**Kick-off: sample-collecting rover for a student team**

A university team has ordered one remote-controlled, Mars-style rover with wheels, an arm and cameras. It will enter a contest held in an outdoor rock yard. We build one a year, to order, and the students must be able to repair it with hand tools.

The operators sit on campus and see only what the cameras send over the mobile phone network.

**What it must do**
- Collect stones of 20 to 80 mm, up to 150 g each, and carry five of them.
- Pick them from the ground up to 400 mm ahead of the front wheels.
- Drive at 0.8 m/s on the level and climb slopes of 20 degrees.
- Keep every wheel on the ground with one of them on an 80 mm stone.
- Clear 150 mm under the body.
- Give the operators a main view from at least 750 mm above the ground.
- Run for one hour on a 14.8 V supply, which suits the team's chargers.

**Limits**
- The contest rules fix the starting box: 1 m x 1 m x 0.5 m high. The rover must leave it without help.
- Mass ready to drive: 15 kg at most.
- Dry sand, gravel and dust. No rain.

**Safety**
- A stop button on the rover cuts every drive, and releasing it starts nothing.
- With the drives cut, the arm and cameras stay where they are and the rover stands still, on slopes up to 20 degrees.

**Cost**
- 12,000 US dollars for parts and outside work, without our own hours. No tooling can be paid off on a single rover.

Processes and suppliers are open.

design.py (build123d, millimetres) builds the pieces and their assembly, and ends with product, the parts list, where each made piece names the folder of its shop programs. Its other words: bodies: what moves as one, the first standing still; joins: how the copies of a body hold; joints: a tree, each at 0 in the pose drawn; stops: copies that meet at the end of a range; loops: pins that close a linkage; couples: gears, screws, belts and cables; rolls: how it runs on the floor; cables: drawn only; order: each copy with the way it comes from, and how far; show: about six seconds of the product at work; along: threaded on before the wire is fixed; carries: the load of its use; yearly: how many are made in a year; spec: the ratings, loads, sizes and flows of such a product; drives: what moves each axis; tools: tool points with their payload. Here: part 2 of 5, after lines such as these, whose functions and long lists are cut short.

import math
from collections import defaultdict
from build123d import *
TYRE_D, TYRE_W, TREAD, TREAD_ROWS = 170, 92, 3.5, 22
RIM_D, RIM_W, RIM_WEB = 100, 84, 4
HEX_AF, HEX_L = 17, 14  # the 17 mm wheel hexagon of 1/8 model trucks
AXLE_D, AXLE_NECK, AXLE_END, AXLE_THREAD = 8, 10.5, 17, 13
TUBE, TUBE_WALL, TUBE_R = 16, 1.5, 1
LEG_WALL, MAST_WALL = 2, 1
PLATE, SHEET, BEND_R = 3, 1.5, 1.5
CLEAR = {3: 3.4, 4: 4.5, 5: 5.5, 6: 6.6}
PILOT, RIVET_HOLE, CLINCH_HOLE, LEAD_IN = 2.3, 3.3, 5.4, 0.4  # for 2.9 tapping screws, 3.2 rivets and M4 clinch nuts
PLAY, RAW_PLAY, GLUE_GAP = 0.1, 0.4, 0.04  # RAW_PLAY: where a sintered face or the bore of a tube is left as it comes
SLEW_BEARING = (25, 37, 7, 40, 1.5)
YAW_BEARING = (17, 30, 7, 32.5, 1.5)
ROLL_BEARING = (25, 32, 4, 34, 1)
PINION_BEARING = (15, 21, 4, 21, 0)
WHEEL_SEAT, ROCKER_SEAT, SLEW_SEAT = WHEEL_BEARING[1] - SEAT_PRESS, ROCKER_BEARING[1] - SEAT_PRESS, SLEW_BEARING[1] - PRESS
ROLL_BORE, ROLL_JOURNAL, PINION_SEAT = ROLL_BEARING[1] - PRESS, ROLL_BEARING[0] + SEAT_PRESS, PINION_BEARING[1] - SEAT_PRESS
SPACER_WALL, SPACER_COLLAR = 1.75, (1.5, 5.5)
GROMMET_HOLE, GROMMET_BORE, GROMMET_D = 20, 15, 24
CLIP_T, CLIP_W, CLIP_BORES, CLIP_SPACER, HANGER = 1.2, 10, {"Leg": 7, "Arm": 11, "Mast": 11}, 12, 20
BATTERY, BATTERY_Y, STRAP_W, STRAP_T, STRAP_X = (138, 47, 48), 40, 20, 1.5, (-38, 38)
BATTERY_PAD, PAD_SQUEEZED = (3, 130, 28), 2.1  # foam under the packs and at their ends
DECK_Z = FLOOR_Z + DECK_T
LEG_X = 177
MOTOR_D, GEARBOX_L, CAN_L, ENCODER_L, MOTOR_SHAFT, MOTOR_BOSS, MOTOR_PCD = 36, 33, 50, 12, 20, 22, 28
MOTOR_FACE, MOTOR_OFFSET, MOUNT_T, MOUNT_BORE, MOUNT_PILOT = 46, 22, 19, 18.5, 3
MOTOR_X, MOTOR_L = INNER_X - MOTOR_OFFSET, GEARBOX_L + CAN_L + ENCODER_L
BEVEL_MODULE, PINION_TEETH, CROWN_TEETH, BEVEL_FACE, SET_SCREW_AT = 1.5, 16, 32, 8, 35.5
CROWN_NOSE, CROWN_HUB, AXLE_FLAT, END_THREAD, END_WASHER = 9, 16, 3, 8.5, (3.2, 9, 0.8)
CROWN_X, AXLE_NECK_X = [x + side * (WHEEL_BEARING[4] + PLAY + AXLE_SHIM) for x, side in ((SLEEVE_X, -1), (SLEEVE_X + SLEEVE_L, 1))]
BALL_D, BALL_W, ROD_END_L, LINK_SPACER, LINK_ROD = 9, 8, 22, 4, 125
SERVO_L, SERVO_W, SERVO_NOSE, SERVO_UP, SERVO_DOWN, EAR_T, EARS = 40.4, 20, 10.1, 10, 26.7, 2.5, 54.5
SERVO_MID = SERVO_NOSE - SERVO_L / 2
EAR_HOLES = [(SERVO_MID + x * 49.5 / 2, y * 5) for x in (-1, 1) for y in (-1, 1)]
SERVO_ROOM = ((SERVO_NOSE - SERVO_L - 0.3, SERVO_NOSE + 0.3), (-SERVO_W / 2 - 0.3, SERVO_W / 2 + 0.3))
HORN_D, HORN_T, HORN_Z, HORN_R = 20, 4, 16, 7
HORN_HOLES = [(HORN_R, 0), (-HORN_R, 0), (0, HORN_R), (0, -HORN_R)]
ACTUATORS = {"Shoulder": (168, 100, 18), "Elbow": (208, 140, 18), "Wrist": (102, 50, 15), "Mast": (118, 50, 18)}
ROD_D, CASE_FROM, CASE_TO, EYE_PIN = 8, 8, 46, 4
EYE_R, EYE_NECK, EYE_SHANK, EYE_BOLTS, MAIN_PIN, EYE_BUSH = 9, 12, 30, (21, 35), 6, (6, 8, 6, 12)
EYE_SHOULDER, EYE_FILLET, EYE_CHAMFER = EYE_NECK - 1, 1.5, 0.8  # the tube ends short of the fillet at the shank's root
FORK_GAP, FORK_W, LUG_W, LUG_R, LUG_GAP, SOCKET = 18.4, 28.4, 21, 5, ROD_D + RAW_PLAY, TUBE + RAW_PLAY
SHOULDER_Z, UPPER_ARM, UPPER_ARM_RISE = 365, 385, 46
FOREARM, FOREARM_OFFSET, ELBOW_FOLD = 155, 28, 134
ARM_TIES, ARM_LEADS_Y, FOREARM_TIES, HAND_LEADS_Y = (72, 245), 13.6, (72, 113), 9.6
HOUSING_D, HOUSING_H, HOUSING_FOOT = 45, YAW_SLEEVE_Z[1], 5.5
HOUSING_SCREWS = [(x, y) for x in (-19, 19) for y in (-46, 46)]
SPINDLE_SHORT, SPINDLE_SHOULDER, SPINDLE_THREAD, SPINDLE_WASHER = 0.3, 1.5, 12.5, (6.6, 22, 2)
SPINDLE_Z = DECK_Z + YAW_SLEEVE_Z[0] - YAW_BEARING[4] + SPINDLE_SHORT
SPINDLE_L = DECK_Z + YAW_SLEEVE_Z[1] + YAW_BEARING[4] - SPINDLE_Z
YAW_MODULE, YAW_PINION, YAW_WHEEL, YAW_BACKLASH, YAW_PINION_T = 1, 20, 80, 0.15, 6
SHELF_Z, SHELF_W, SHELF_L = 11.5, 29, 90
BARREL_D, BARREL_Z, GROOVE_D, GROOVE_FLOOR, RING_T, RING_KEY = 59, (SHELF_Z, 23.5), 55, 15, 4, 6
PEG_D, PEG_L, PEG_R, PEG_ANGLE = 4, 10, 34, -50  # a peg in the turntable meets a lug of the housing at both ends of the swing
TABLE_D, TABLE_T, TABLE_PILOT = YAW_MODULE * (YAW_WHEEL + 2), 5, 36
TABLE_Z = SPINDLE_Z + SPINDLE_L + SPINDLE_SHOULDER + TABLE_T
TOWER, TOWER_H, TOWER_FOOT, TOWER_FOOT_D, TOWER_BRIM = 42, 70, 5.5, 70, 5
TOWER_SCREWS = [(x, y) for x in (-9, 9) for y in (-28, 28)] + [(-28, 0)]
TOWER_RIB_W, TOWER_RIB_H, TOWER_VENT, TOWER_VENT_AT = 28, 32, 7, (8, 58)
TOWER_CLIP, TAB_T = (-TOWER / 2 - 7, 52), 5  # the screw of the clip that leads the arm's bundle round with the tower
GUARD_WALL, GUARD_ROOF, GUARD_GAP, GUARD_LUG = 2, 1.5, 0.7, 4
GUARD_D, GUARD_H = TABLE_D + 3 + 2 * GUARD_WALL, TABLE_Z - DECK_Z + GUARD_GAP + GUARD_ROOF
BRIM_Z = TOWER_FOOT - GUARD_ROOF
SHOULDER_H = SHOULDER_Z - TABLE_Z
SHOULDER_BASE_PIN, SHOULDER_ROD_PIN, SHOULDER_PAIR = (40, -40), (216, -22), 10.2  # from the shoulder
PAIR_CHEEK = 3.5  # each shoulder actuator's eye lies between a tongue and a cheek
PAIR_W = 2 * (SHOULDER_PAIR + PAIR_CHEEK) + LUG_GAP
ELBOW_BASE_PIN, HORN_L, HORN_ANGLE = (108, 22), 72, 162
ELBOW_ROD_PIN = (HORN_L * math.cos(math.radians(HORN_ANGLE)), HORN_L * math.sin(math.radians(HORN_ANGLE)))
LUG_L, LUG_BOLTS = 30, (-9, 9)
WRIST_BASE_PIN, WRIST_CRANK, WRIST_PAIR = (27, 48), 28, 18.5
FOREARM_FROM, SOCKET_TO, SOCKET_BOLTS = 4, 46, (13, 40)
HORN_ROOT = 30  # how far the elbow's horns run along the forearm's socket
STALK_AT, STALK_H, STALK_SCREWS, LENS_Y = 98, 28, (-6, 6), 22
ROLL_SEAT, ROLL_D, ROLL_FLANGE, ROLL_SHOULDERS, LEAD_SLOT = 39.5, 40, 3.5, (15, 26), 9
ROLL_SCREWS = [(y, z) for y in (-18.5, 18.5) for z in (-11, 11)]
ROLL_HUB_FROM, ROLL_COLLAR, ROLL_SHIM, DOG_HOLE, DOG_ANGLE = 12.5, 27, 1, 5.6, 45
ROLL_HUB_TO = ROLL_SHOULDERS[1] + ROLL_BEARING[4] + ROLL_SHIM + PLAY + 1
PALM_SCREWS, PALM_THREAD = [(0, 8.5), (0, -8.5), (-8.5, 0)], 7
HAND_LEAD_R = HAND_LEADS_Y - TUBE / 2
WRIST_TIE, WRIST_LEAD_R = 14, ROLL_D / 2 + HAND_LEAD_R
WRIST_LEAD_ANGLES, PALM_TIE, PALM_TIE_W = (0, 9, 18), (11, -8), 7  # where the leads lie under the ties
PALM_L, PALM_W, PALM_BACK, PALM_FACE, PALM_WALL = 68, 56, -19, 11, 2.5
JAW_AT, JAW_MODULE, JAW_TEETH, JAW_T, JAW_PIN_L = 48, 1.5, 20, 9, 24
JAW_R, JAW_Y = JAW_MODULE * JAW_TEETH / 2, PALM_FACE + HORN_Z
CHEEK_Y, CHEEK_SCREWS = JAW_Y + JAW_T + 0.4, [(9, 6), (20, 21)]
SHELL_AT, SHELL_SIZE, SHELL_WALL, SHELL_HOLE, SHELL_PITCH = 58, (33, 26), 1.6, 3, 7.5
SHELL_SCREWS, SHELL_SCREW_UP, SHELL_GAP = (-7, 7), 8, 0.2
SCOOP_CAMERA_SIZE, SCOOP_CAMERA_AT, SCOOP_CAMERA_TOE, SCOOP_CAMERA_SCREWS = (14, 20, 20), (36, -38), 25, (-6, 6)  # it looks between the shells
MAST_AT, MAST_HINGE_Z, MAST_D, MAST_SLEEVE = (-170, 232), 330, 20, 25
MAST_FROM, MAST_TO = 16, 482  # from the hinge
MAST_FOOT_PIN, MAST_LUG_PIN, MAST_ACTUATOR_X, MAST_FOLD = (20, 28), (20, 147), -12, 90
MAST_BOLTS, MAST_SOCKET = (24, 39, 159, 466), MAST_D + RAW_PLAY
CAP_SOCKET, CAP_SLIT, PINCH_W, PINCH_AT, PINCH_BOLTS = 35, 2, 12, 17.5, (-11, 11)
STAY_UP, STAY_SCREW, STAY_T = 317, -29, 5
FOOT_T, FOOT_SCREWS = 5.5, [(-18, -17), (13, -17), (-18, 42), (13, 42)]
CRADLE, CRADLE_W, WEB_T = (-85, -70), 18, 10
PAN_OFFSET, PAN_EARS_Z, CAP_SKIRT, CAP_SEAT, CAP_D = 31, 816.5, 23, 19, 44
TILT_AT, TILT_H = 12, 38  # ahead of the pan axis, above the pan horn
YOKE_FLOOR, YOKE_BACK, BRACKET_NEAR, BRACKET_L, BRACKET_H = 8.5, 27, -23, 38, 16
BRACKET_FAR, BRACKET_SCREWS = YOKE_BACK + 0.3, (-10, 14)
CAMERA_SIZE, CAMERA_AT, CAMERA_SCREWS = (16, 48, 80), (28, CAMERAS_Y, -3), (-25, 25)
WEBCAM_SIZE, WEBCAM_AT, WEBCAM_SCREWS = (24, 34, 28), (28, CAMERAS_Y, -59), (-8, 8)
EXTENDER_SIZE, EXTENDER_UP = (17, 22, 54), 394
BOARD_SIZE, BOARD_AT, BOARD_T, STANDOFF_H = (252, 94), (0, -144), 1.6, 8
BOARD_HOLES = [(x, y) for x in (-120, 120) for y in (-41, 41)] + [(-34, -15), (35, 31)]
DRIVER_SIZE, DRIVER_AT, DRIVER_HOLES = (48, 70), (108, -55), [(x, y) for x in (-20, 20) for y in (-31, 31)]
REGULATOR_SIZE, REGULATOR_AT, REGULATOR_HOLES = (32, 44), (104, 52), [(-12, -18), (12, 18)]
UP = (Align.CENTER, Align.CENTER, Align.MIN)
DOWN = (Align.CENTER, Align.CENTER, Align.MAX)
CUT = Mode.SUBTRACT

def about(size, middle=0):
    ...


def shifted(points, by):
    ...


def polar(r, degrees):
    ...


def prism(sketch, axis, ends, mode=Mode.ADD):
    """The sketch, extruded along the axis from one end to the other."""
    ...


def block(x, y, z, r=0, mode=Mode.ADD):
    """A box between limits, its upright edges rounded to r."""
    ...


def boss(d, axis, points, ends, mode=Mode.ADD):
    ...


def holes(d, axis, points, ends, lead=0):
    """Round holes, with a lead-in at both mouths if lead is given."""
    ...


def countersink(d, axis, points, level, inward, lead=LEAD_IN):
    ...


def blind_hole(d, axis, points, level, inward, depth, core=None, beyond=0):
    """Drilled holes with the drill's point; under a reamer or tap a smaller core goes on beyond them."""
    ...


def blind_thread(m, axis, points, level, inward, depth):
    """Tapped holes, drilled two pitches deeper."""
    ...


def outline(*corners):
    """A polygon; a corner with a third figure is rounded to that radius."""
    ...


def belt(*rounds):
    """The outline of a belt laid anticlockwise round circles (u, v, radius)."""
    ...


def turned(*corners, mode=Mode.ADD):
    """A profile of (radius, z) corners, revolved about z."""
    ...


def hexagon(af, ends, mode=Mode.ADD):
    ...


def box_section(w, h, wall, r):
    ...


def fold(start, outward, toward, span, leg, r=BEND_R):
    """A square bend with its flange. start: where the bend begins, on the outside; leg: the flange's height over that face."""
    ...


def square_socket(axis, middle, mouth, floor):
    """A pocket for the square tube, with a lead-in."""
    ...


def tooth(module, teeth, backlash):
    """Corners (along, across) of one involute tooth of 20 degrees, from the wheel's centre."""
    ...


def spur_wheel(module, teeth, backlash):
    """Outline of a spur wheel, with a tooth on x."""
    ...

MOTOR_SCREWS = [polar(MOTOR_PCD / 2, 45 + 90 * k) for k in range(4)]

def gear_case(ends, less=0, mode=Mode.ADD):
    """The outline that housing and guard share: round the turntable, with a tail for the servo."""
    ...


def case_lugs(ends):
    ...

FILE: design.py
def make_yaw_guard():
    mouth, collar = TOWER_FOOT_D + 2 * GUARD_GAP, TABLE_Z - DECK_Z + BRIM_Z - GUARD_GAP
    with BuildPart() as guard:
        gear_case((SHELF_Z, GUARD_H))
        chamfer(guard.faces().sort_by(Axis.Z)[-1].edges(), 0.8)
        case_lugs((SHELF_Z, SHELF_Z + GUARD_LUG))
        boss(mouth + 2 * GUARD_WALL, "Z", [(0, 0)], (GUARD_H, collar))
        gear_case((SHELF_Z, GUARD_H - GUARD_ROOF), GUARD_WALL, CUT)
        holes(mouth, "Z", [(0, 0)], (SHELF_Z, collar))
        holes(CLEAR[4], "Z", HOUSING_SCREWS, (SHELF_Z, SHELF_Z + GUARD_LUG))
    return guard.part


def make_friction_ring():
    with BuildPart() as ring:
        Cylinder((GROOVE_D - 2 * RAW_PLAY) / 2, RING_T, align=UP)
        block(about(RING_KEY), about(BARREL_D), (0, RING_T - 1))
        holes(HOUSING_D + 2 * RAW_PLAY, "Z", [(0, 0)], (0, RING_T))
    return ring.part


TABLE_TOP = TABLE_Z - SPINDLE_Z
RIM_Z = (TABLE_TOP - TABLE_T, TABLE_TOP)


def make_turntable():
    r = YAW_BEARING[0] / 2
    with BuildPart() as table:
        prism(spur_wheel(YAW_MODULE, YAW_WHEEL, YAW_BACKLASH), "Z", RIM_Z)
        turned((0, 0), (r - 0.5, 0), (r, 0.5), (r, SPINDLE_L), (r + SPACER_WALL, SPINDLE_L), (r + SPACER_WALL, TABLE_TOP),
               (TABLE_PILOT / 2, TABLE_TOP), (TABLE_PILOT / 2, TABLE_TOP + 1), (TABLE_PILOT / 2 - 0.5, TABLE_TOP + 1.5), (0, TABLE_TOP + 1.5))
        blind_thread(6, "Z", [(0, 0)], 0, 1, SPINDLE_THREAD)
        holes(4, "Z", TOWER_SCREWS, RIM_Z)
        holes(PEG_D, "Z", [polar(PEG_R, PEG_ANGLE)], RIM_Z)
    return table.part


def pair_clevis(side_view):
    """A tongue and two cheeks, which hold the pin of the shoulder's actuators on both sides of each eye."""
    prism(side_view, "Y", about(2 * SHOULDER_PAIR - LUG_GAP))
    for side in (1, -1):
        prism(side_view, "Y", (side * (PAIR_W / 2 - PAIR_CHEEK), side * PAIR_W / 2))


def make_shoulder_tower():
    pin, face = (SHOULDER_BASE_PIN[0], SHOULDER_H + SHOULDER_BASE_PIN[1]), TOWER / 2
    with BuildPart() as tower:
        boss(TOWER_FOOT_D, "Z", [(0, 0)], (0, TOWER_FOOT))
        boss(TOWER_FOOT_D + 2 * TOWER_BRIM, "Z", [(0, 0)], (BRIM_Z, TOWER_FOOT))
        block(about(TOWER), about(TOWER), (0, TOWER_H), r=5)
        prism(outline((-face, TOWER_FOOT), (-face, TOWER_RIB_H), (-TOWER_FOOT_D / 2, TOWER_FOOT + 4), (-TOWER_FOOT_D / 2, TOWER_FOOT)), "Y", about(TOWER_RIB_W))
        block((-face - 5, face + 1), about(TOWER + 5), (TOWER_H - 3, TOWER_H + 1), r=5)
        prism(belt((-15, TOWER_H - 1, 2), (13, TOWER_H - 1, 2), (0, SHOULDER_H, 11)), "Y", about(FORK_W))
        block(about(TOWER), about(FORK_GAP), (TOWER_H + 5, SHOULDER_H + 20), mode=CUT)
        pair_clevis(belt((face - 3, 18, 1), (*pin, LUG_R), (face - 3, pin[1] - 4, 1)))
        prism(belt((*TOWER_CLIP, 5.5), (1 - face, TOWER_CLIP[1] - 9, 1), (1 - face, TOWER_CLIP[1] + 6, 1)), "X", about(TAB_T))
        room = about(TABLE_PILOT + RAW_PLAY)
        block(room, room, (0, 2), r=3, mode=CUT)
        block((room[0], face - 8), room, (0, TOWER_H - 5), r=3, mode=CUT)  # the thick front wall takes the actuators' thrust
        holes(TOWER_VENT, "X", [TOWER_VENT_AT], (-face, 0))
        holes(CLEAR[4], "Z", TOWER_SCREWS, (0, TOWER_FOOT))
        holes(9, "Z", TOWER_SCREWS[-1:], (TOWER_FOOT, TOWER_RIB_H))
        holes(CLEAR[4], "X", [TOWER_CLIP], about(TAB_T))
        holes(MAIN_PIN, "Y", [(0, SHOULDER_H)], about(FORK_W), lead=LEAD_IN)
        holes(EYE_PIN, "Y", [pin], about(PAIR_W), lead=LEAD_IN)
    return tower.part


def eye_outline(length):
    """The eye and its neck, seen along the pivot."""
    with BuildSketch() as side:
        Circle(EYE_R)
        Rectangle(length, TUBE, align=(Align.MIN, Align.CENTER))
        fillet(side.vertices().filter_by_position(Axis.X, 1, EYE_R - 1), 6)
    return side.sketch


def eye_shank():
    side = TUBE - 2 * TUBE_WALL - RAW_PLAY
    with BuildSketch() as section:
        RectangleRounded(side, side, TUBE_R)
    return section.sketch


def make_tube_eye():
    """The pivot is at the origin; the shank goes into the link along x. It takes all the sideways bending of the arm."""
    with BuildPart() as eye:
        prism(eye_outline(EYE_SHOULDER), "Y", about(TUBE))
        prism(eye_shank(), "X", (EYE_SHOULDER, EYE_NECK + EYE_SHANK))
        fillet(eye.faces().filter_by(Plane.YZ).sort_by(Axis.X)[0].inner_wires()[0].edges(), EYE_FILLET)
        chamfer(eye.faces().sort_by(Axis.X)[-1].edges(), EYE_CHAMFER)
        holes(EYE_BUSH[1], "Y", [(0, 0)], about(TUBE), lead=LEAD_IN)
        holes(CLEAR[3], "Z", [(x, 0) for x in EYE_BOLTS], about(TUBE))
    return eye.part


UPPER_ARM_HOLES = {"Z": [*EYE_BOLTS, *[UPPER_ARM - x for x in EYE_BOLTS]], "Y": [pin[0] + x for pin in (SHOULDER_ROD_PIN, ELBOW_BASE_PIN) for x in LUG_BOLTS]}
FOREARM_HOLES = [*SOCKET_BOLTS, *[STALK_AT + x for x in STALK_SCREWS], *[FOREARM - x for x in EYE_BOLTS]]


def make_upper_arm():
    with BuildPart() as link:
        prism(box_section(TUBE, TUBE, TUBE_WALL, TUBE_R), "X", (EYE_NECK, UPPER_ARM - EYE_NECK))
        for axis, places in UPPER_ARM_HOLES.items():
            holes(CLEAR[3], axis, [(x, 0) for x in places], about(TUBE))
    return link.part


def make_forearm():
    with BuildPart() as link:
        prism(box_section(TUBE, TUBE, TUBE_WALL, TUBE_R), "X", (FOREARM_FROM, FOREARM - EYE_NECK))
        holes(CLEAR[3], "Z", [(x, 0) for x in FOREARM_HOLES], about(TUBE))
    return link.part


def saddle():
    """The part of a lug that straddles the upper arm, whose axis is x."""
    block(about(LUG_L), about(LUG_W), (-7, TUBE / 2 + 3))
    block(about(LUG_L), about(SOCKET), (-TUBE, TUBE / 2), mode=CUT)
    prism(outline((-SOCKET / 2 - 0.6, -7), (SOCKET / 2 + 0.6, -7), (0, SOCKET / 2 - 6.4)), "X", about(LUG_L), CUT)
    holes(CLEAR[3], "Y", [(x, 0) for x in LUG_BOLTS], about(LUG_W))


def make_shoulder_lug():
    up = -SHOULDER_ROD_PIN[1]
    with BuildPart() as lug:
        saddle()
        block(about(18), about(PAIR_W), (TUBE / 2, up - 8))
        pair_clevis(belt((-8, 10, 1), (8, 10, 1), (0, up, LUG_R)))
        holes(EYE_PIN, "Y", [(0, up)], about(PAIR_W), lead=LEAD_IN)
    return lug.part


def make_elbow_lug():
    up = ELBOW_BASE_PIN[1]
    with BuildPart() as lug:
        saddle()
        prism(belt((-13, 10, 1), (5, 10, 1), (0, up, LUG_R)), "Y", about(LUG_W))
        block(about(LUG_L), about(LUG_GAP), (up - 7, up + 10), mode=CUT)
        holes(EYE_PIN, "Y", [(0, up)], about(LUG_W), lead=LEAD_IN)
    return lug.part


def make_elbow_housing():
    """The elbow's axis is y. Two horns reach back to the elbow actuator, and the socket holds the forearm."""
    low, high = about(LUG_W, FOREARM_OFFSET)
    with BuildPart() as housing:
        prism(belt((*ELBOW_ROD_PIN, 5.5), (0, 0, 11), (HORN_ROOT - 4, low + 2, 4), (HORN_ROOT - 8, high - 4, 4), (2, high - 4, 4)), "Y", about(FORK_W))
        block((-HORN_L - 10, SOCKET_TO), about(FORK_GAP), (-20, high), mode=CUT)
        boss(10, "Y", [ELBOW_ROD_PIN], about(FORK_W))
        boss(10, "Y", [ELBOW_ROD_PIN], about(LUG_GAP), CUT)
        block((0, SOCKET_TO), about(LUG_W), (low, high))
        prism(belt((19, high - 1, 1), (32, high - 1, 1), (*WRIST_BASE_PIN, LUG_R)), "Y", about(LUG_W))
        boss(2 * LUG_R - 1, "Y", [WRIST_BASE_PIN], about(2 * WRIST_PAIR - LUG_GAP))
        square_socket("X", (0, FOREARM_OFFSET), SOCKET_TO, FOREARM_FROM)
        holes(CLEAR[3], "Z", [(x, 0) for x in SOCKET_BOLTS], (low, high))
        holes(MAIN_PIN, "Y", [(0, 0)], about(FORK_W), lead=LEAD_IN)
        holes(EYE_PIN, "Y", [ELBOW_ROD_PIN], about(FORK_W), lead=LEAD_IN)
        holes(EYE_PIN, "Y", [WRIST_BASE_PIN], about(2 * WRIST_PAIR - LUG_GAP), lead=LEAD_IN)
    return housing.part


def make_camera_stalk():
    with BuildPart() as stalk:
        block(about(22), about(12), (0, STALK_H), r=3)
        holes(CLEAR[3], "Z", [(x, 0) for x in STALK_SCREWS], (0, STALK_H))
    return stalk.part


def roll_foot():
    """Where the wrist housing and the roll housing meet."""
    y, z = ROLL_SCREWS[-1]
    return belt(*[(u * y, v * z, 3.5) for u, v in ((-1, -1), (1, -1), (1, 1), (-1, 1))])


def make_wrist_housing():
    """The wrist's axis is y. The roll servo lies in it with its output on x and its long end outward."""
    floor, z, flange = ROLL_SEAT - SERVO_DOWN - 0.3, [-u for u in SERVO_ROOM[0]], (ROLL_SEAT - ROLL_FLANGE, ROLL_SEAT)
    with BuildPart() as housing:
        prism(belt((0, 0, 10), (floor + 8, -15, 4), (ROLL_SEAT - 1, -18, 1), (ROLL_SEAT - 1, 38, 1), (floor + 8, 35, 4), (0, WRIST_CRANK, 5.5)), "Y", about(FORK_W))
        prism(roll_foot(), "X", flange)
        block((-20, floor - 2.5), about(FORK_GAP), (-30, 45), mode=CUT)
        block((floor, ROLL_SEAT), SERVO_ROOM[1], z, mode=CUT)
        block((floor, ROLL_SEAT), about(LEAD_SLOT), (-25, z[1]), mode=CUT)  # the servo goes in with its lead and plug
        holes(PILOT, "X", [(y, -x) for x, y in EAR_HOLES[:2]], (ROLL_SEAT - 9, ROLL_SEAT))
        holes(3.1, "X", ROLL_SCREWS, flange)
        holes(MAIN_PIN, "Y", [(0, 0)], about(FORK_W), lead=LEAD_IN)
        holes(EYE_PIN, "Y", [(0, WRIST_CRANK)], about(FORK_W), lead=LEAD_IN)
    return housing.part


def make_roll_housing():  # in the roll servo's frame: it sits over the servo's nose and holds that ear down
    low, top = ROLL_SHOULDERS
    screws = [(z, y) for y, z in ROLL_SCREWS]
    with BuildPart() as housing:
        Cylinder(ROLL_D / 2, top, align=UP)
        prism(Rot(0, 0, 90) * roll_foot(), "Z", (0, SERVO_UP))
        holes(ROLL_BORE, "Z", [(0, 0)], (low, top), lead=0.3)
        holes(ROLL_BEARING[3] + 0.6, "Z", [(0, 0)], (0, low))
        block(*SERVO_ROOM, (0, SERVO_UP + RAW_PLAY), mode=CUT)
        block(about(2 * ROLL_D), SERVO_ROOM[1], (0, EAR_T), mode=CUT)
        holes(PILOT, "Z", screws, (0, 8))
    return housing.part


ROLL_HUB_L, HORN_RECESS = ROLL_HUB_TO - ROLL_HUB_FROM, HORN_Z + 0.5 - ROLL_HUB_FROM
ROLL_HUB_OUTSIDE = [(ROLL_JOURNAL / 2 - 0.5, ROLL_HUB_L), (ROLL_JOURNAL / 2, ROLL_HUB_L - 0.5), *[(d / 2, ROLL_SHOULDERS[0] - ROLL_BEARING[4] - ROLL_HUB_FROM) for d in (ROLL_JOURNAL, ROLL_COLLAR)], (ROLL_COLLAR / 2, 0)]
DOGS, DOG_DEPTH = [polar(HORN_R, DOG_ANGLE + turn) for turn in (0, 180)], HORN_RECESS + 3
ROLL_HUB_THREADS = [(-z, y) for y, z in PALM_SCREWS]


def make_roll_hub():
    with BuildPart() as hub:
        turned((0, 0), (0, ROLL_HUB_L), *ROLL_HUB_OUTSIDE)
        holes(HORN_D + RAW_PLAY, "Z", [(0, 0)], (0, HORN_RECESS))
        blind_hole(DOG_HOLE, "Z", DOGS, 0, 1, DOG_DEPTH)
        blind_thread(3, "Z", ROLL_HUB_THREADS, ROLL_HUB_L, -1, PALM_THREAD)
    return hub.part


SCOOP_CAMERA = Pos(SCOOP_CAMERA_AT) * Rot(0, 0, SCOOP_CAMERA_TOE)


def make_palm():
    """It sits on the roll hub at x = 0. The scoop servo lies in it with its output along y."""
    inner = PALM_W / 2 - PALM_WALL
    with BuildPart() as palm:
        prism(outline((-1, -PALM_W / 2, 3), (PALM_L, -PALM_W / 2, 2), (PALM_L, PALM_W / 2, 2), (-1, PALM_W / 2, 3)), "Y", (PALM_BACK, CHEEK_Y))
        with Locations(SCOOP_CAMERA):  # the camera's tab
            with Locations((0, -SCOOP_CAMERA_SIZE[1] / 2)):
                Box(PLATE, 34, SCOOP_CAMERA_SIZE[2], align=(Align.MAX, Align.MIN, Align.CENTER))
            with Locations(*[Pos(0, 0, z) * Rot(0, 90, 0) for z in SCOOP_CAMERA_SCREWS]):
                Cylinder(CLEAR[3] / 2, 2 * PLATE, mode=CUT)
        block((4, PALM_L), (PALM_BACK + PALM_WALL, PALM_FACE - 7), (-inner, inner), mode=CUT)
        prism(outline((4, -inner), (28, -inner), (28, -PALM_W), (PALM_L, -PALM_W), (PALM_L, PALM_W), (28, PALM_W), (28, 0), (4, 0)), "Y", (PALM_FACE, CHEEK_Y), CUT)
        block([JAW_AT + u for u in SERVO_ROOM[0]], (PALM_FACE - 8, PALM_FACE), [v - JAW_R for v in SERVO_ROOM[1]], mode=CUT)
        block((JAW_AT + 10, JAW_AT + 13), (PALM_FACE - 8, PALM_FACE), about(4.6, -JAW_R), mode=CUT)  # way of the servo's lead
        boss(14, "Y", [(JAW_AT, JAW_R)], (PALM_FACE, JAW_Y - 0.2))
        holes(EYE_PIN, "Y", [(JAW_AT, JAW_R)], (CHEEK_Y + PLATE - JAW_PIN_L, JAW_Y))
        holes(PILOT, "Y", shifted(EAR_HOLES, (JAW_AT, -JAW_R)), (PALM_FACE - 7, PALM_FACE))
        holes(PILOT, "Y", CHEEK_SCREWS, (CHEEK_Y - 9, CHEEK_Y))
        block((JAW_AT + 12, PALM_L), about(6, PALM_FACE + SERVO_LEAD[2]), (-PALM_W, -inner), mode=CUT)  # the lead leaves here, short of the shells
        for side in (1, -1):  # slots for the tie
            block(about(4.4, PALM_TIE[0]), [PALM_TIE[1] + side * (PALM_TIE_W / 2 + u) for u in (0, 2)], (-PALM_W, -inner), mode=CUT)
        holes(ROLL_BEARING[0] + 0.3, "X", [(0, 0)], (-1, 0))
        holes(CLEAR[3], "X", PALM_SCREWS, (0, 4))
    return palm.part


def make_palm_cheek():
    """It carries the outer ends of both jaws' pivots."""
    with BuildPart() as cheek:
        prism(outline((-1, -PALM_W / 2, 3), (JAW_AT + 9, -PALM_W / 2, 9), (JAW_AT + 9, PALM_W / 2, 9), (-1, PALM_W / 2, 3)), "Z", (0, PLATE))
        holes(CLEAR[3], "Z", CHEEK_SCREWS, (0, PLATE))
        holes(EYE_PIN + 0.1, "Z", [(JAW_AT, JAW_R)], (0, PLATE))
        holes(6.3, "Z", [(JAW_AT, -JAW_R)], (0, PLATE))
    return cheek.part


def jaw(out, first_tooth):
    """A toothed hub and a curved finger, drawn shut about its pivot. out: the side of z to which it opens."""
    lip, step = 0.8 - JAW_R, 360 / JAW_TEETH
    with BuildSketch() as side:
        Circle(JAW_R - 1.25 * JAW_MODULE)
        with Locations(*[Rot(0, 0, -out * (90 + step * (first_tooth + k))) for k in range(-2, 5)]):
            Polygon(*tooth(JAW_MODULE, JAW_TEETH, RAW_PLAY), align=None)
        with BuildLine():
            ThreePointArc((2, out * 8), (52, out * 5), (SHELL_AT + 29, out * (lip + 3)))
            Line((SHELL_AT + 29, out * (lip + 3)), (SHELL_AT + 27, out * lip))
            ThreePointArc((SHELL_AT + 27, out * lip), (52, out * -11), (2, out * -4))
            Line((2, out * -4), (2, out * 8))
        make_face()
    prism(side.sketch, "Y", (0, JAW_T))
    screws = [(SHELL_AT + x, out * (SHELL_SCREW_UP + SHELL_GAP - JAW_R)) for x in SHELL_SCREWS]
    holes(3.1, "Y", screws, (0, JAW_T))
    holes(6, "Y", screws, (3.5, JAW_T))


def make_driven_jaw():
    with BuildPart() as carrier:
        jaw(-1, 0)
        boss(6, "Y", [(0, 0)], (JAW_T, JAW_T + 0.4 + PLATE))
        holes(CLEAR[3], "Y", HORN_HOLES, (0, JAW_T))
        holes(6, "Y", HORN_HOLES, (4, JAW_T))
    return carrier.part


def make_idle_jaw():
    with BuildPart() as carrier:
        jaw(1, -0.5)
        holes(EYE_PIN + 3 * PLAY, "Y", [(0, 0)], (0, JAW_T), lead=LEAD_IN)
    return carrier.part


def make_scoop_shell():
    """A perforated bowl with its rim on z = 0 and a pad for the jaw's screws at +y."""
    a, b = SHELL_SIZE
    def bowl(less):
        with BuildSketch() as quarter:
            Ellipse(a - less, b - less)
            Rectangle(2 * a, b, align=(Align.CENTER, Align.MIN), mode=Mode.INTERSECT)
        return quarter.sketch
    with BuildPart() as shell:
        revolve(bowl(0), Axis.X, 180)
        block(about(22), (b - 9, JAW_Y), (0, SHELL_SCREW_UP + 4), r=2)
        revolve(bowl(SHELL_WALL), Axis.X, 180, mode=CUT)
        for x in SHELL_SCREWS:
            boss(6, "Y", [(x, SHELL_SCREW_UP)], (JAW_Y - 8, JAW_Y))
        holes(PILOT, "Y", [(x, SHELL_SCREW_UP) for x in SHELL_SCREWS], (JAW_Y - 7, JAW_Y))
        drains = []
        for row in range(-4, 5):
            x = row * SHELL_PITCH * 0.87
            r = b * math.sqrt(1 - (x / a) ** 2)
            for k in range(-5, 6):
                angle = math.degrees((k + row % 2 / 2) * SHELL_PITCH / r)
                y, z = polar(r, 90 + angle)
                if z > 4 and abs(angle) < 90 and not (y > b - 12 and abs(x) < 15):
                    drains.append(Plane((x, y, z), z_dir=(x / a**2, y / b**2, z / b**2)))
        with Locations(*drains):
            Cylinder(SHELL_HOLE / 2, 4 * SHELL_WALL, mode=CUT)
    return shell.part


# Mast and head

def make_mast_foot():  # the hinge's axis is x, above the origin
    up = MAST_HINGE_Z - DECK_Z
    pin, neck = (MAST_FOOT_PIN[0], up + MAST_FOOT_PIN[1]), up - 16
    face, top = MAST_SLEEVE / 2, up + MAST_BOLTS[1] + 7
    with BuildPart() as foot:
        block((-24, 19), (-23, 48), (0, FOOT_T), r=5)
        prism(outline((-10, 2), (36, 2), (29, neck), (-10, neck)), "X", about(FORK_W))
        prism(belt((-9, neck - 2, 1), (15, neck - 2, 1), (0, up, 10)), "X", about(FORK_W))
        block(about(FORK_GAP), (-12, 17), (neck, up + 20), mode=CUT)
        prism(belt((15, neck - 9, 1), (28, neck - 9, 1), (*pin, LUG_R)), "X", about(LUG_W, MAST_ACTUATOR_X))
        block(about(LUG_GAP, MAST_ACTUATOR_X), (13, 40), (pin[1] - 7, pin[1] + 10), mode=CUT)
        prism(outline((face, neck), (29, neck), (face + 7, top, 3), (face, top)), "X", (2, 13))  # the actuator draws the raised mast against this post
        prism(outline((-10, 24), (-10, neck), (CRADLE[0], neck), (CRADLE[0], neck - 6)), "X", about(WEB_T))
        block(about(CRADLE_W), CRADLE, (neck - 2, up - 6))  # and presses the folded one into this cradle
        holes(MAST_D, "Y", [(0, up)], CRADLE)
        prism(outline((-3, 13, 4), (27, 13, 4), (22, neck - 14, 4), (-3, neck - 14, 4)), "X", about(2 * FORK_W), CUT)
        prism(outline((-14, 37, 2), (-14, neck - 7, 2), (-66, neck - 7, 2)), "X", about(WEB_T), CUT)
        holes(CLEAR[4], "Z", FOOT_SCREWS, (0, FOOT_T))
        holes(MAIN_PIN, "X", [(0, up)], about(FORK_W), lead=LEAD_IN)
        holes(EYE_PIN, "X", [pin], about(LUG_W, MAST_ACTUATOR_X), lead=LEAD_IN)
    return foot.part


def make_mast_knuckle():
    top = MAST_BOLTS[1] + 7
    with BuildPart() as knuckle:
        boss(2 * EYE_R, "X", [(0, 0)], about(TUBE))
        block(about(TUBE), about(TUBE), (0, MAST_FROM - 3))
        block(about(MAST_SLEEVE), about(MAST_SLEEVE), (MAST_FROM - 3, top), r=8)
        holes(MAST_SOCKET, "Z", [(0, 0)], (MAST_FROM, top))
        countersink(MAST_SOCKET, "Z", [(0, 0)], top, -1, 0.6)
        holes(EYE_BUSH[1], "X", [(0, 0)], about(TUBE), lead=LEAD_IN)
        holes(CLEAR[3], "X", [(0, z) for z in MAST_BOLTS[:2]], about(MAST_SLEEVE))
    return knuckle.part

def make_mast_tube():
    with BuildPart() as tube:
        boss(MAST_D, "Z", [(0, 0)], (MAST_FROM, MAST_TO))
        holes(MAST_D - 2 * MAST_WALL, "Z", [(0, 0)], (MAST_FROM, MAST_TO))
        holes(CLEAR[3], "X", [(0, z) for z in MAST_BOLTS[:3]], about(MAST_D))
        holes(CLEAR[3], "Y", [(0, z) for z in (STAY_UP, MAST_BOLTS[3])], about(MAST_D))
    return tube.part


def make_mast_lug():
    """Its bolt through the mast is at the origin."""
    pin = (MAST_LUG_PIN[0], MAST_LUG_PIN[1] - MAST_BOLTS[2])
    ends = (pin[1] - 6, 8)
    with BuildPart() as lug:
        block(about(MAST_SLEEVE), about(MAST_SLEEVE), ends, r=8)
        prism(belt((4, pin[1] - 1, 4), (*pin, LUG_R), (4, pin[1] + 3, 4)), "X", about(LUG_W, MAST_ACTUATOR_X))
        block(about(LUG_GAP, MAST_ACTUATOR_X), (pin[0] - 7, 40), (-30, 0), mode=CUT)
        holes(MAST_SOCKET, "Z", [(0, 0)], ends, lead=0.6)
        holes(CLEAR[3], "X", [(0, 0)], about(MAST_SLEEVE))
        holes(EYE_PIN, "X", [pin], about(LUG_W, MAST_ACTUATOR_X), lead=LEAD_IN)
    return lug.part


def make_cable_stay():
    """It holds the clip of the mast's bundle, so that its weight doesn't hang on the plugs."""
    with BuildPart() as stay:
        block(about(MAST_SLEEVE), about(MAST_SLEEVE), about(CLIP_W), r=8)
        block((STAY_SCREW - 6, 0), (0, STAY_T), about(CLIP_W))
        holes(MAST_SOCKET, "Z", [(0, 0)], about(CLIP_W), lead=0.6)
        holes(CLEAR[3], "Y", [(0, 0)], about(MAST_SLEEVE))
        holes(CLEAR[4], "Y", [(STAY_SCREW, 0)], (0, STAY_T))
    return stay.part


def make_mast_cap():
    """The pan servo goes in from below, with the underside of its ears on z = 0 and its output on z. Two bolts draw the slit socket shut, and one clocks it."""
    drop = PAN_EARS_Z - MAST_HINGE_Z
    mouth, floor, bolt = MAST_TO - CAP_SOCKET - drop, MAST_TO - drop, MAST_BOLTS[3] - drop
    with BuildPart() as cap:
        block(about(EARS + 6, SERVO_MID), about(30), (-CAP_SKIRT, SERVO_UP), r=3)
        boss(CAP_D, "Z", [(0, 0)], (SERVO_UP - 3, CAP_SEAT))
        block(about(MAST_SLEEVE, PAN_OFFSET), about(MAST_SLEEVE), (mouth, floor + 3), r=8)
        block((15, PAN_OFFSET), about(MAST_SLEEVE), (-CAP_SKIRT, floor + 3))
        block((PAN_OFFSET, PAN_OFFSET + PINCH_AT + 4.5), about(PINCH_W), (mouth, floor + 3), r=2)
        block(about(EARS + 1, SERVO_MID), about(SERVO_W + 1), (-CAP_SKIRT, EAR_T), mode=CUT)
        block(*SERVO_ROOM, (0, SERVO_UP + 2), mode=CUT)
        holes(SLEW_SEAT, "Z", [(0, 0)], (SERVO_UP + 2, CAP_SEAT))
        countersink(SLEW_SEAT, "Z", [(0, 0)], CAP_SEAT, -1)
        holes(PILOT, "Z", EAR_HOLES, (EAR_T, SERVO_UP + 2))
        holes(MAST_SOCKET, "Z", [(PAN_OFFSET, 0)], (mouth, floor))
        countersink(MAST_SOCKET, "Z", [(PAN_OFFSET, 0)], mouth, 1, 0.6)
        block((PAN_OFFSET - 8, PAN_OFFSET + MAST_SLEEVE), about(CAP_SLIT), (mouth, floor + 3), mode=CUT)
        holes(CLEAR[3], "Y", [(PAN_OFFSET, bolt), *[(PAN_OFFSET + PINCH_AT, bolt + z) for z in PINCH_BOLTS]], about(MAST_SLEEVE))
    return cap.part


TILT_EARS_Y, YOKE_SHOULDER = BRACKET_NEAR + HORN_Z, CAP_SEAT + SLEW_BEARING[4] - HORN_Z


def make_pan_yoke():
    """It stands on the pan horn at z = 0, in the bearing, and holds the tilt servo."""
    shoulder, r = YOKE_SHOULDER, SLEW_BEARING[0] / 2
    with BuildPart() as yoke:
        turned((0, 0), (HORN_D / 2 + 0.15, 0), (HORN_D / 2 + 0.15, -3), (r - 0.5, -3), (r, -2.5), (r, shoulder), (r + 1.75, shoulder), (r + 1.75, shoulder + 1), (CAP_D / 2, shoulder + 1),
               (CAP_D / 2, shoulder + 5), (CAP_D / 2 - 3, shoulder + 5), (CAP_D / 2 - 3, TILT_H - 12), (0, TILT_H - 12))
        block(about(EARS + 2, TILT_AT + SERVO_MID), (TILT_EARS_Y, YOKE_BACK), about(SERVO_W + 5, TILT_H), r=2)
        block([TILT_AT + u for u in SERVO_ROOM[0]], (TILT_EARS_Y, TILT_EARS_Y + SERVO_DOWN + 0.3), (TILT_H - SERVO_W / 2 - 0.3, TILT_H + 20), mode=CUT)
        block((TILT_AT + 10, TILT_AT + 13), (TILT_EARS_Y + 12, TILT_EARS_Y + SERVO_DOWN), (TILT_H - 3, TILT_H + 20), mode=CUT)  # way of the servo's lead
        holes(PILOT, "Y", shifted(EAR_HOLES, (TILT_AT, TILT_H)), (TILT_EARS_Y, TILT_EARS_Y + 9))
        holes(EYE_PIN, "Y", [(TILT_AT, TILT_H)], (TILT_EARS_Y + SERVO_DOWN, YOKE_BACK))
        holes(CLEAR[3], "Z", HORN_HOLES[:2], (0, YOKE_FLOOR))
        holes(6.4, "Z", HORN_HOLES[:2], (YOKE_FLOOR, TILT_H))
    return yoke.part


def make_tilt_bracket():
    """The tilt axis is y. The near arm is screwed to the horn, and the far one runs on a pin."""
    front = BRACKET_L + SHEET
    with BuildPart() as bracket:
        block((BRACKET_L, front), (BRACKET_NEAR + BEND_R, BRACKET_FAR - BEND_R), about(BRACKET_H))
        for y, side in ((BRACKET_NEAR, -1), (BRACKET_FAR, 1)):
            fold((front, y - side * BEND_R, 0), (0, side, 0), (-1, 0, 0), BRACKET_H, front)
            boss(HORN_D + 3, "Y", [(0, 0)], (y, y + side * SHEET))
        holes(CLEAR[3], "Y", HORN_HOLES[:2], (BRACKET_NEAR - SHEET, 0))
        holes(EYE_PIN + 0.2, "Y", [(0, 0)], (0, BRACKET_FAR + SHEET))
        holes(CLEAR[3], "X", [(y, 0) for y in BRACKET_SCREWS], (BRACKET_L, front))
    return bracket.part


def make_camera_carrier():
    """It holds both cameras beside the head, so that they can look down past it."""
    front, near, back = BRACKET_L + SHEET, BRACKET_FAR + SHEET + 0.3, CAMERA_AT[0]
    with BuildPart() as carrier:
        block((front, front + 4), (BRACKET_SCREWS[0] - 6, near + 3), about(BRACKET_H))
        block((back - 4, front + 4), (near, near + 3), about(BRACKET_H))
        (low, high), (inner, outer) = (WEBCAM_AT[2] - 8, CAMERA_AT[2] + 32), about(32, CAMERA_AT[1])
        prism(outline((near, -BRACKET_H / 2), (inner, -20, 6), (inner, low, 4), (outer, low, 4), (outer, high, 4), (inner, high, 4), (near, BRACKET_H / 2)), "X", (back - 4, back))
        holes(CLEAR[3], "X", [(y, 0) for y in BRACKET_SCREWS], (front, front + 4))
        holes(CLEAR[3], "X", [(CAMERA_AT[1], CAMERA_AT[2] + z) for z in CAMERA_SCREWS] + [(WEBCAM_AT[1] + y, WEBCAM_AT[2]) for y in WEBCAM_SCREWS], (back - 4, back))
    return carrier.part


def make_control_board():
    with BuildPart() as board:
        block(about(BOARD_SIZE[0]), about(BOARD_SIZE[1]), (0, BOARD_T), r=3)
        holes(3.2, "Z", BOARD_HOLES, (0, BOARD_T))
    return board.part


# Bought units

def make_tyre():
    r, w = TYRE_D / 2, TYRE_W / 2
    shoulder_block = [(w + 1, -9), (w + 1, 9), (27, 9), (17, 1), (17, -1), (27, -9)]
    centre_hook = [(20, 10), (9, 10), (2.5, 4), (2.5, -4), (9, -10), (20, -10), (11.5, -2.5), (11.5, 2.5)]
    with BuildPart() as lugs:
        for corners in (shoulder_block, centre_hook):
            prism(outline(*[(t, z) for z, t in corners]), "X", (r - 12, r + 1))
        turned((r - TREAD - 0.8, 0), (r, 0), (r, 22), (r - 2.5, w, 5), (r - 9, w), (r - 9, w - 3.5), (r - TREAD - 2.8, w - 6), (r - TREAD - 0.8, 22), mode=Mode.INTERSECT)
    with BuildPart() as tyre:
        half = [(r - TREAD, 22), (r - TREAD - 2, w - 2.5, 3), (RIM_D / 2 + 8, w - 2.5), (RIM_D / 2, RIM_W / 2 - 2), (RIM_D / 2, RIM_W / 2 - 6), *tyre_room()]
        turned(*half, *[(c[0], -c[1], *c[2:]) for c in half[::-1]])
        step = 360 / TREAD_ROWS
        with Locations(*[Rot(0, 0, step * (k + 0.25 + flip / 360)) * Rot(flip, 0, 0) for k in range(TREAD_ROWS) for flip in (0, 180)]):
            add(lugs.part)
    return tyre.part


def tyre_room():
    r, w = TYRE_D / 2 - TREAD - 2.5, TYRE_W / 2 - 6
    return [(RIM_D / 2 + 8, w), (r - 6, w), (r - 2.3, w - 4.2), (r, 22)]


def make_tyre_foam():
    half = [(RIM_D / 2, RIM_W / 2 - 6), *tyre_room()]
    with BuildPart() as foam:
        turned(*half, *[(r, -z) for r, z in half[::-1]])
    return foam.part


def make_rim():
    r, w = RIM_D / 2, RIM_W / 2
    with BuildPart() as rim:
        turned((r - 2, -w), (r + 2, -w), (r + 2, -w + 1.1), (r, -w + 2), (r, w - 2), (r + 2, w - 1.1), (r + 2, w), (r - 2, w), (r - 2, 26), (17, RIM_WEB + 4), (13, RIM_WEB), (0, RIM_WEB),
               (0, 2 - HEX_L), (14, 2 - HEX_L), (16, 2), (r - 2, 21))
        hexagon(HEX_AF + 0.1, (-HEX_L, 0), CUT)
        holes(AXLE_D + 0.3, "Z", [(0, 0)], (0, RIM_WEB))
        holes(20, "Z", [polar(33, 60 * k) for k in range(6)], (0, w))
    return rim.part


def make_motor_gearbox():
    with BuildPart() as gearbox:
        Cylinder(MOTOR_D / 2, GEARBOX_L, align=DOWN)
        chamfer(gearbox.edges().filter_by(GeomType.CIRCLE), 0.4)
        Cylinder(MOTOR_BOSS / 2, 2.5, align=UP)
        holes(3, "Z", MOTOR_SCREWS, (-7, 0))
        holes(8.2, "Z", [(0, 0)], (-7, 3))
    return gearbox.part


MOTOR_PLUG = (0, 0, -MOTOR_L - 5)


def make_motor_can():
    with BuildPart() as can:
        end = -GEARBOX_L - CAN_L
        turned((0, -GEARBOX_L), (MOTOR_D / 2, -GEARBOX_L), (MOTOR_D / 2, end, 1.5), (MOTOR_D / 2 - 3, end), (MOTOR_D / 2 - 3, -MOTOR_L, 2), (0, -MOTOR_L))
        block(about(15), about(7), (MOTOR_PLUG[2], -MOTOR_L))  # six-way socket: motor and encoder
    return can.part


def make_motor_shaft():
    with BuildPart() as shaft:
        boss(8, "Z", [(0, 0)], (-7, MOTOR_SHAFT))
        chamfer(shaft.edges().group_by(Axis.Z)[-1], 0.4)
        block((3, 5), about(8), (MOTOR_SHAFT - 15, MOTOR_SHAFT), mode=CUT)
    return shaft.part


def bevel_teeth(teeth, mate, phase):
    """Straight bevel teeth on their root cone, with the apex at the origin and the back toward +z. Gives the (radius, z) of the blank's back corner, 1.2 under the root at the heel."""
    cone, r, z = math.atan2(teeth, mate), BEVEL_MODULE * teeth / 2, BEVEL_MODULE * mate / 2
    toe = 1 - BEVEL_FACE / math.hypot(r, z)
    back = lambda h: (r + h * math.cos(cone), z - h * math.sin(cone))
    heel = [Vector(back(u - r / math.cos(cone))[0], v, back(u - r / math.cos(cone))[1]) for u, v in tooth(BEVEL_MODULE, teeth / math.cos(cone), 0.2)]
    one = Solid.make_loft([Wire.make_polygon([p * f for p in heel]) for f in (toe, 1)], ruled=True)
    root, under = back(-1.25 * BEVEL_MODULE), back(-1.25 * BEVEL_MODULE - 1.2)
    turned((0, under[1] * toe), (under[0] * toe, under[1] * toe), (root[0] * toe, root[1] * toe), root, under, (0, under[1]))
    with PolarLocations(0, teeth, phase * 360 / teeth):
        add(one)
    return under


def make_bevel_pinion():
    shoulder, hub = MOTOR_FACE - MOUNT_T, PINION_BEARING[0] / 2
    with BuildPart() as pinion:
        heel = bevel_teeth(PINION_TEETH, CROWN_TEETH, 0)
        turned((0, heel[1]), (hub + 1, heel[1]), (hub + 1, shoulder), (hub, shoulder), (hub, MOTOR_FACE - 4), (hub - 0.5, MOTOR_FACE - 3.5), (0, MOTOR_FACE - 3.5))
        holes(8, "Z", [(0, 0)], (0, MOTOR_FACE))
        holes(5, "X", [(0, SET_SCREW_AT)], (0, 10))
    return pinion.part


def make_bevel_wheel():
    end = CROWN_X - MOTOR_X
    with BuildSketch() as bore:
        Circle(AXLE_D / 2)
        with Locations((0, AXLE_FLAT + AXLE_D / 2)):
            Rectangle(AXLE_D, AXLE_D, mode=CUT)
    with BuildPart() as wheel:
        bevel_teeth(CROWN_TEETH, PINION_TEETH, 0.5)
        turned((0, CROWN_NOSE), (CROWN_HUB / 2, CROWN_NOSE), (CROWN_HUB / 2, end - 0.6), (AXLE_NECK / 2, end - 0.6), (AXLE_NECK / 2, end), (0, end))
        prism(bore.sketch, "Z", (0, end), CUT)
    return wheel.part


def make_inner_ring(size):
    """The flange's underside lies on z = 0, and the bearing goes down from there."""
    d, outside, width, _, lip = size
    with BuildPart() as ring:
        boss(d + 0.32 * (outside - d), "Z", [(0, 0)], (lip - width, lip))
        holes(d, "Z", [(0, 0)], (lip - width, lip), lead=0.2)
    return ring.part


def make_outer_ring(size):
    d, outside, width, flange, lip = size
    seal, race, low = (d + 0.32 * (outside - d)) / 2 + 0.03, (d + 0.75 * (outside - d)) / 2, lip - width
    with BuildPart() as ring:
        turned((seal, low + 0.3), (race, low + 0.3), (race, low), (outside / 2 - 0.3, low), (outside / 2, low + 0.3), (outside / 2, lip), (race, lip), (race, lip - 0.3), (seal, lip - 0.3))
        if lip:
            turned((race, 0), (flange / 2, 0), (flange / 2, lip), (race, lip))
    return ring.part


def make_bush(size):
    d, outside, length, flange = size
    with BuildPart() as bush:
        turned((d / 2, 1 - length), (outside / 2 - 0.3, 1 - length), (outside / 2, 1.5 - length), (outside / 2, 0), (flange / 2, 0), (flange / 2, 1), (d / 2 + 0.3, 1), (d / 2, 0.7))
    return bush.part


def make_rod_end():
    """The ball's bore runs along y, and the shank points down."""
    with BuildPart() as end:
        boss(13, "Y", [(0, 0)], about(3.5))
        turned((0, -5), (1.7, -5), (3.5, -9), (3.5, -ROD_END_L), (0, -ROD_END_L))
        holes(4, "Z", [(0, 0)], (-ROD_END_L, 11 - ROD_END_L))
        Sphere(BALL_D / 2 + 0.03, mode=CUT)
    return end.part


def make_rod_end_ball():
    with BuildPart() as ball:
        Sphere(BALL_D / 2)
        Cylinder(2.9, BALL_W)
        holes(4, "Z", [(0, 0)], about(BALL_D))
    return ball.part


SERVO_LEAD = (SERVO_NOSE, 0, 4 - SERVO_DOWN)


def make_servo_case():
    with BuildPart() as case:
        block(about(SERVO_L, SERVO_MID), about(SERVO_W), (-SERVO_DOWN, SERVO_UP), r=1)
        block(about(EARS, SERVO_MID), about(SERVO_W), (0, EAR_T), r=1.5)
        prism(belt((0, 0, 6.5), (-8, 0, 5)), "Z", (SERVO_UP, SERVO_UP + 1.6))
        holes(CLEAR[3], "Z", EAR_HOLES, (0, EAR_T))
        holes(6, "Z", [(0, 0)], (SERVO_UP - 4, HORN_Z))
    return case.part


def make_servo_output():
    with BuildPart() as output:
        boss(5.9, "Z", [(0, 0)], (SERVO_UP - 4, HORN_Z))
        boss(HORN_D, "Z", [(0, 0)], (HORN_Z - HORN_T, HORN_Z))
        holes(3, "Z", HORN_HOLES, (HORN_Z - HORN_T, HORN_Z))
    return output.part


def make_yaw_servo_output():
    low = HORN_Z - HORN_T
    with BuildPart() as output:
        boss(5.9, "Z", [(0, 0)], (SERVO_UP - 4, low))
        prism(spur_wheel(YAW_MODULE, YAW_PINION, YAW_BACKLASH), "Z", (low, low + YAW_PINION_T))
    return output.part


ACTUATOR_LEAD = (CASE_FROM, 0, 8)


def make_actuator_motor(kind):
    """The rear pin is y, and the rod leaves along x."""
    width = ACTUATORS[kind][2]
    with BuildPart() as motor:
        prism(outline((-width / 2, -7, 1.5), (width / 2, -7, 1.5), (width / 2, width - 4, 4), (-width / 2, width - 4, 4)), "X", (CASE_FROM, CASE_TO))
        prism(belt((0, 0, 4.5), (CASE_FROM + 5, 0, 4.5)), "Y", about(ROD_D))
        holes(EYE_PIN + 0.1, "Y", [(0, 0)], about(ROD_D))
        holes(ROD_D + 0.1, "X", [(0, 0)], (CASE_FROM + 6, CASE_TO))
    return motor.part


def make_actuator_tube(kind):
    with BuildPart() as tube:
        prism(outline((-6, -6, 2), (6, -6, 2), (6, 6, 2), (-6, 6, 2)), "X", (CASE_TO, ACTUATORS[kind][0] - 11))
        holes(ROD_D + 0.1, "X", [(0, 0)], (CASE_TO, ACTUATORS[kind][0]))
    return tube.part


def make_actuator_rod(kind):
    """Its eye is at the origin."""
    with BuildPart() as rod:
        boss(ROD_D, "X", [(0, 0)], (CASE_FROM + 6 - ACTUATORS[kind][0], -6))
        prism(belt((-5, 0, 4.5), (0, 0, 4.5)), "Y", about(ROD_D))
        holes(EYE_PIN + 0.1, "Y", [(0, 0)], about(ROD_D))
    return rod.part


def camera_body(size, lens_z, lens_d, screws):
    """Its back lies on x = 0, and it looks along x."""
    deep, wide, high = size
    prism(outline(*[(u * wide / 2, v * high / 2, 5) for u, v in ((-1, -1), (1, -1), (1, 1), (-1, 1))]), "X", (0, deep))
    boss(lens_d, "X", [(0, lens_z)], (deep, deep + 3))
    holes(lens_d - 5, "X", [(0, lens_z)], (deep + 2, deep + 3))
    holes(3, "X", screws, (0, 6))


def make_network_camera():
    with BuildPart() as camera:
        camera_body(CAMERA_SIZE, 16, 20, [(0, z) for z in CAMERA_SCREWS])
        middle, top = CAMERA_SIZE[0] / 2, CAMERA_SIZE[2] / 2
        block(about(8.2, middle), about(11.9), (top - 11, top), mode=CUT)  # RJ45 socket, with the window for the plug's latch
        block((middle, middle + 5), about(4.4), (top - 6, top - 2), mode=CUT)
    return camera.part


def make_network_plug():
    with BuildPart() as plug:
        block(about(8), about(11.7), (-11, 0))
        block(about(9), about(13), (0, 16), r=2)
        block((2.4, 3.2), about(11.7), (-9.5, 0), mode=CUT)
        prism(outline((3.5, -5.5), (4, -5.5), (4.6, -2.1), (3.5, -2.1)), "Y", about(4))  # latch
    return plug.part


def make_webcam():
    with BuildPart() as camera:
        camera_body(WEBCAM_SIZE, 0, 18, [(y, 0) for y in WEBCAM_SCREWS])
    return camera.part


def make_scoop_camera():
    with BuildPart() as camera:
        camera_body(SCOOP_CAMERA_SIZE, 0, 11, [(0, z) for z in SCOOP_CAMERA_SCREWS])
    return camera.part


def make_arm_camera():
    """It stands on z = 0 and looks along x, past the wrist, at the ground that the hand comes to."""
    with BuildPart() as camera:
        prism(outline((-10, 0, 2), (10, 0, 2), (10, 17, 6), (-10, 17, 6)), "Y", (-6, LENS_Y + 10))
        boss(11, "X", [(LENS_Y, 8)], (9, 13))
        holes(7, "X", [(LENS_Y, 8)], (12, 13))
        holes(3, "Z", [(x, 0) for x in STALK_SCREWS], (0, 7))
    return camera.part


def make_usb_extender():
    with BuildPart() as extender:
        Box(*EXTENDER_SIZE)
        fillet(extender.edges(), 4)
    return extender.part


def make_battery():
    with BuildPart() as pack:
        Box(*BATTERY, align=UP)
        fillet(pack.edges().filter_by(Axis.X), 2)
    return pack.part


def make_battery_pad():
    with BuildPart() as pad:
        Box(*BATTERY_PAD, align=(Align.MAX, Align.CENTER, Align.MIN))
    return pad.part


def make_battery_strap():
    wide, high = BATTERY[1], BATTERY[2] + PAD_SQUEEZED + SHEET
    with BuildPart() as strap:
        prism(outline(*[(u * (wide / 2 + STRAP_T), high / 2 + v * (high / 2 + STRAP_T), STRAP_T) for u, v in ((-1, -1), (1, -1), (1, 1), (-1, 1))]), "X", about(STRAP_W))
        block(about(STRAP_W), about(wide), (0, high), mode=CUT)
    return strap.part


def make_motor_driver():  # a board with a heat sink and a row of terminals at each end
    with BuildPart() as driver:
        block(about(DRIVER_SIZE[0]), about(DRIVER_SIZE[1]), (0, BOARD_T), r=2)
        holes(3.2, "Z", DRIVER_HOLES, (0, BOARD_T))
        block(about(40), about(30), (BOARD_T, 5))
        for k in range(-3, 4):
            block(about(1.5, 6.4 * k), about(30), (5, 15))
        for end in (1, -1):
            block(about(30), (end * 24, end * 33), (BOARD_T, 12))
    return driver.part


def make_regulator():  # a board with a choke, two capacitors and a terminal at each end
    with BuildPart() as regulator:
        block(about(REGULATOR_SIZE[0]), about(REGULATOR_SIZE[1]), (0, BOARD_T), r=1)
        holes(3.2, "Z", REGULATOR_HOLES, (0, BOARD_T))
        block(about(13, -6), about(13), (BOARD_T, 9), r=2)
        boss(8, "Z", [(9, -5), (9, 5)], (BOARD_T, 12))
        for end in (1, -1):
            block(about(11), (end * 13, end * 21), (BOARD_T, 12))
    return regulator.part


def make_case(size, screws, fins=0):  # computer, modem or hub, with tapped holes in its underside
    with BuildPart() as case:
        block(about(size[0]), about(size[1]), (0, size[2]), r=4)
        for k in range(fins):
            block(about(4, 8 * (k - (fins - 1) / 2)), about(size[1]), (size[2] - 7, size[2]), mode=CUT)
        holes(3, "Z", screws, (0, 6))
    return case.part


def make_stop_button_body():  # for a 22 mm panel hole
    with BuildPart() as body:
        turned((0, -13), (11, -13), (11, 0), (14.75, 0), (14.75, 11, 1.2), (9.15, 11), (9.15, 4), (0, 4))
    return body.part


def make_stop_button_head():
    with BuildPart() as head:
        turned((0, 9), (9.1, 9), (9.1, 20), (20, 20, 1.5), (20, 39, 9), (0, 39))
    return head.part


def make_stop_button_nut():
    with BuildPart() as nut:
        boss(29, "Z", [(0, 0)], (-8, -2))
        holes(2.9, "Z", [polar(14.5, 30 * k) for k in range(12)], (-8, -2))
        holes(22, "Z", [(0, 0)], (-8, -2))
    return nut.part


def make_stop_button_contacts():
    with BuildPart() as contacts:
        block(about(29), about(29), (-19, -13), r=2)
        block(about(10), about(38), (-47, -19))
    return contacts.part


def make_panel_nut(thread, af, height):
    with BuildPart() as nut:
        hexagon(af, (0, height))
        holes(thread, "Z", [(0, 0)], (0, height))
    return nut.part


def make_switch_case():
    with BuildPart() as case:
        block(about(29), about(17.5), (-20, 0), r=1)
        Cylinder(6, 12, align=UP)
        holes(8.7, "Z", [(0, 0)], (3.5, 12))
        for x in (-9.5, 9.5):
            block(about(0.8, x), about(6.3), (-28, -20))
    return case.part


def make_switch_lever():
    with BuildPart() as lever:
        with Locations(Location((0, 0, 7.8), (0, -10, 0))):
            Sphere(4.3)
            Cone(2, 2.5, 18, align=UP)
    return lever.part


def make_grommet():
    """Pushed in from one side: the tapered lip snaps behind the sheet."""
    r, hole, bore = GROMMET_D / 2, GROMMET_HOLE / 2, GROMMET_BORE / 2
    with BuildPart() as grommet:
        turned((bore, 2, 0.4), (r, 2, 0.8), (r, 0, 0.8), (hole, 0), (hole, -SHEET), (hole + 0.8, -SHEET), (hole + 0.8, -SHEET - 0.8), (hole - 1, -SHEET - 3), (bore, -SHEET - 3, 0.4))
    return grommet.part


def make_cable_tie(inside):
    """Drawn tight round the outline that it holds, with its head at +y."""
    with BuildSketch() as band:
        add(inside)
        offset(amount=1.2)
    with BuildPart() as tie:
        prism(band.sketch, "Z", about(3.6))
        block(about(6), (inside.bounding_box().max.Y - 0.5, inside.bounding_box().max.Y + 4.6), about(6), r=1)
        prism(inside, "Z", about(6), CUT)
    return tie.part


def make_motor_tie():
    """It goes round the motor and its leg."""
    corner, far = TUBE / 2 - TUBE_R, MOTOR_X - LEG_X - TUBE / 2 + TUBE_R
    return make_cable_tie(belt((0, 0, MOTOR_D / 2), (-corner, far, TUBE_R), (corner, far, TUBE_R)))


def make_arm_tie():
    """It goes round the upper arm and the leads that lie at its side."""
    corner = TUBE / 2 - TUBE_R
    return make_cable_tie(belt((0, ARM_LEADS_Y, ARM_LEADS_Y - TUBE / 2), *[(u * corner, v * corner, TUBE_R) for u, v in ((-1, 1), (-1, -1), (1, -1), (1, 1))]))


def make_forearm_tie():
    """It goes round the forearm and the hand's three leads."""
    corner, r = TUBE / 2 - TUBE_R, HAND_LEAD_R
    return make_cable_tie(belt((2 * r, HAND_LEADS_Y, r), (-2 * r, HAND_LEADS_Y, r), *[(u * corner, v * corner, TUBE_R) for u, v in ((-1, 1), (-1, -1), (1, -1), (1, 1))]))


def make_wrist_tie():
    """It goes round the roll housing and the hand's three leads."""
    return make_cable_tie(belt((0, 0, ROLL_D / 2), *[(*polar(WRIST_LEAD_R, -angle), HAND_LEAD_R) for angle in WRIST_LEAD_ANGLES[::-1]]))


def make_palm_tie():
    """It goes through two slots of the palm's wall, and round the leads of scoop servo and scoop camera."""
    half = PALM_TIE_W / 2
    return make_cable_tie(outline((-half, -PALM_WALL), (half, -PALM_WALL), (half, 2 * HAND_LEAD_R, HAND_LEAD_R), (-half, 2 * HAND_LEAD_R, HAND_LEAD_R)))
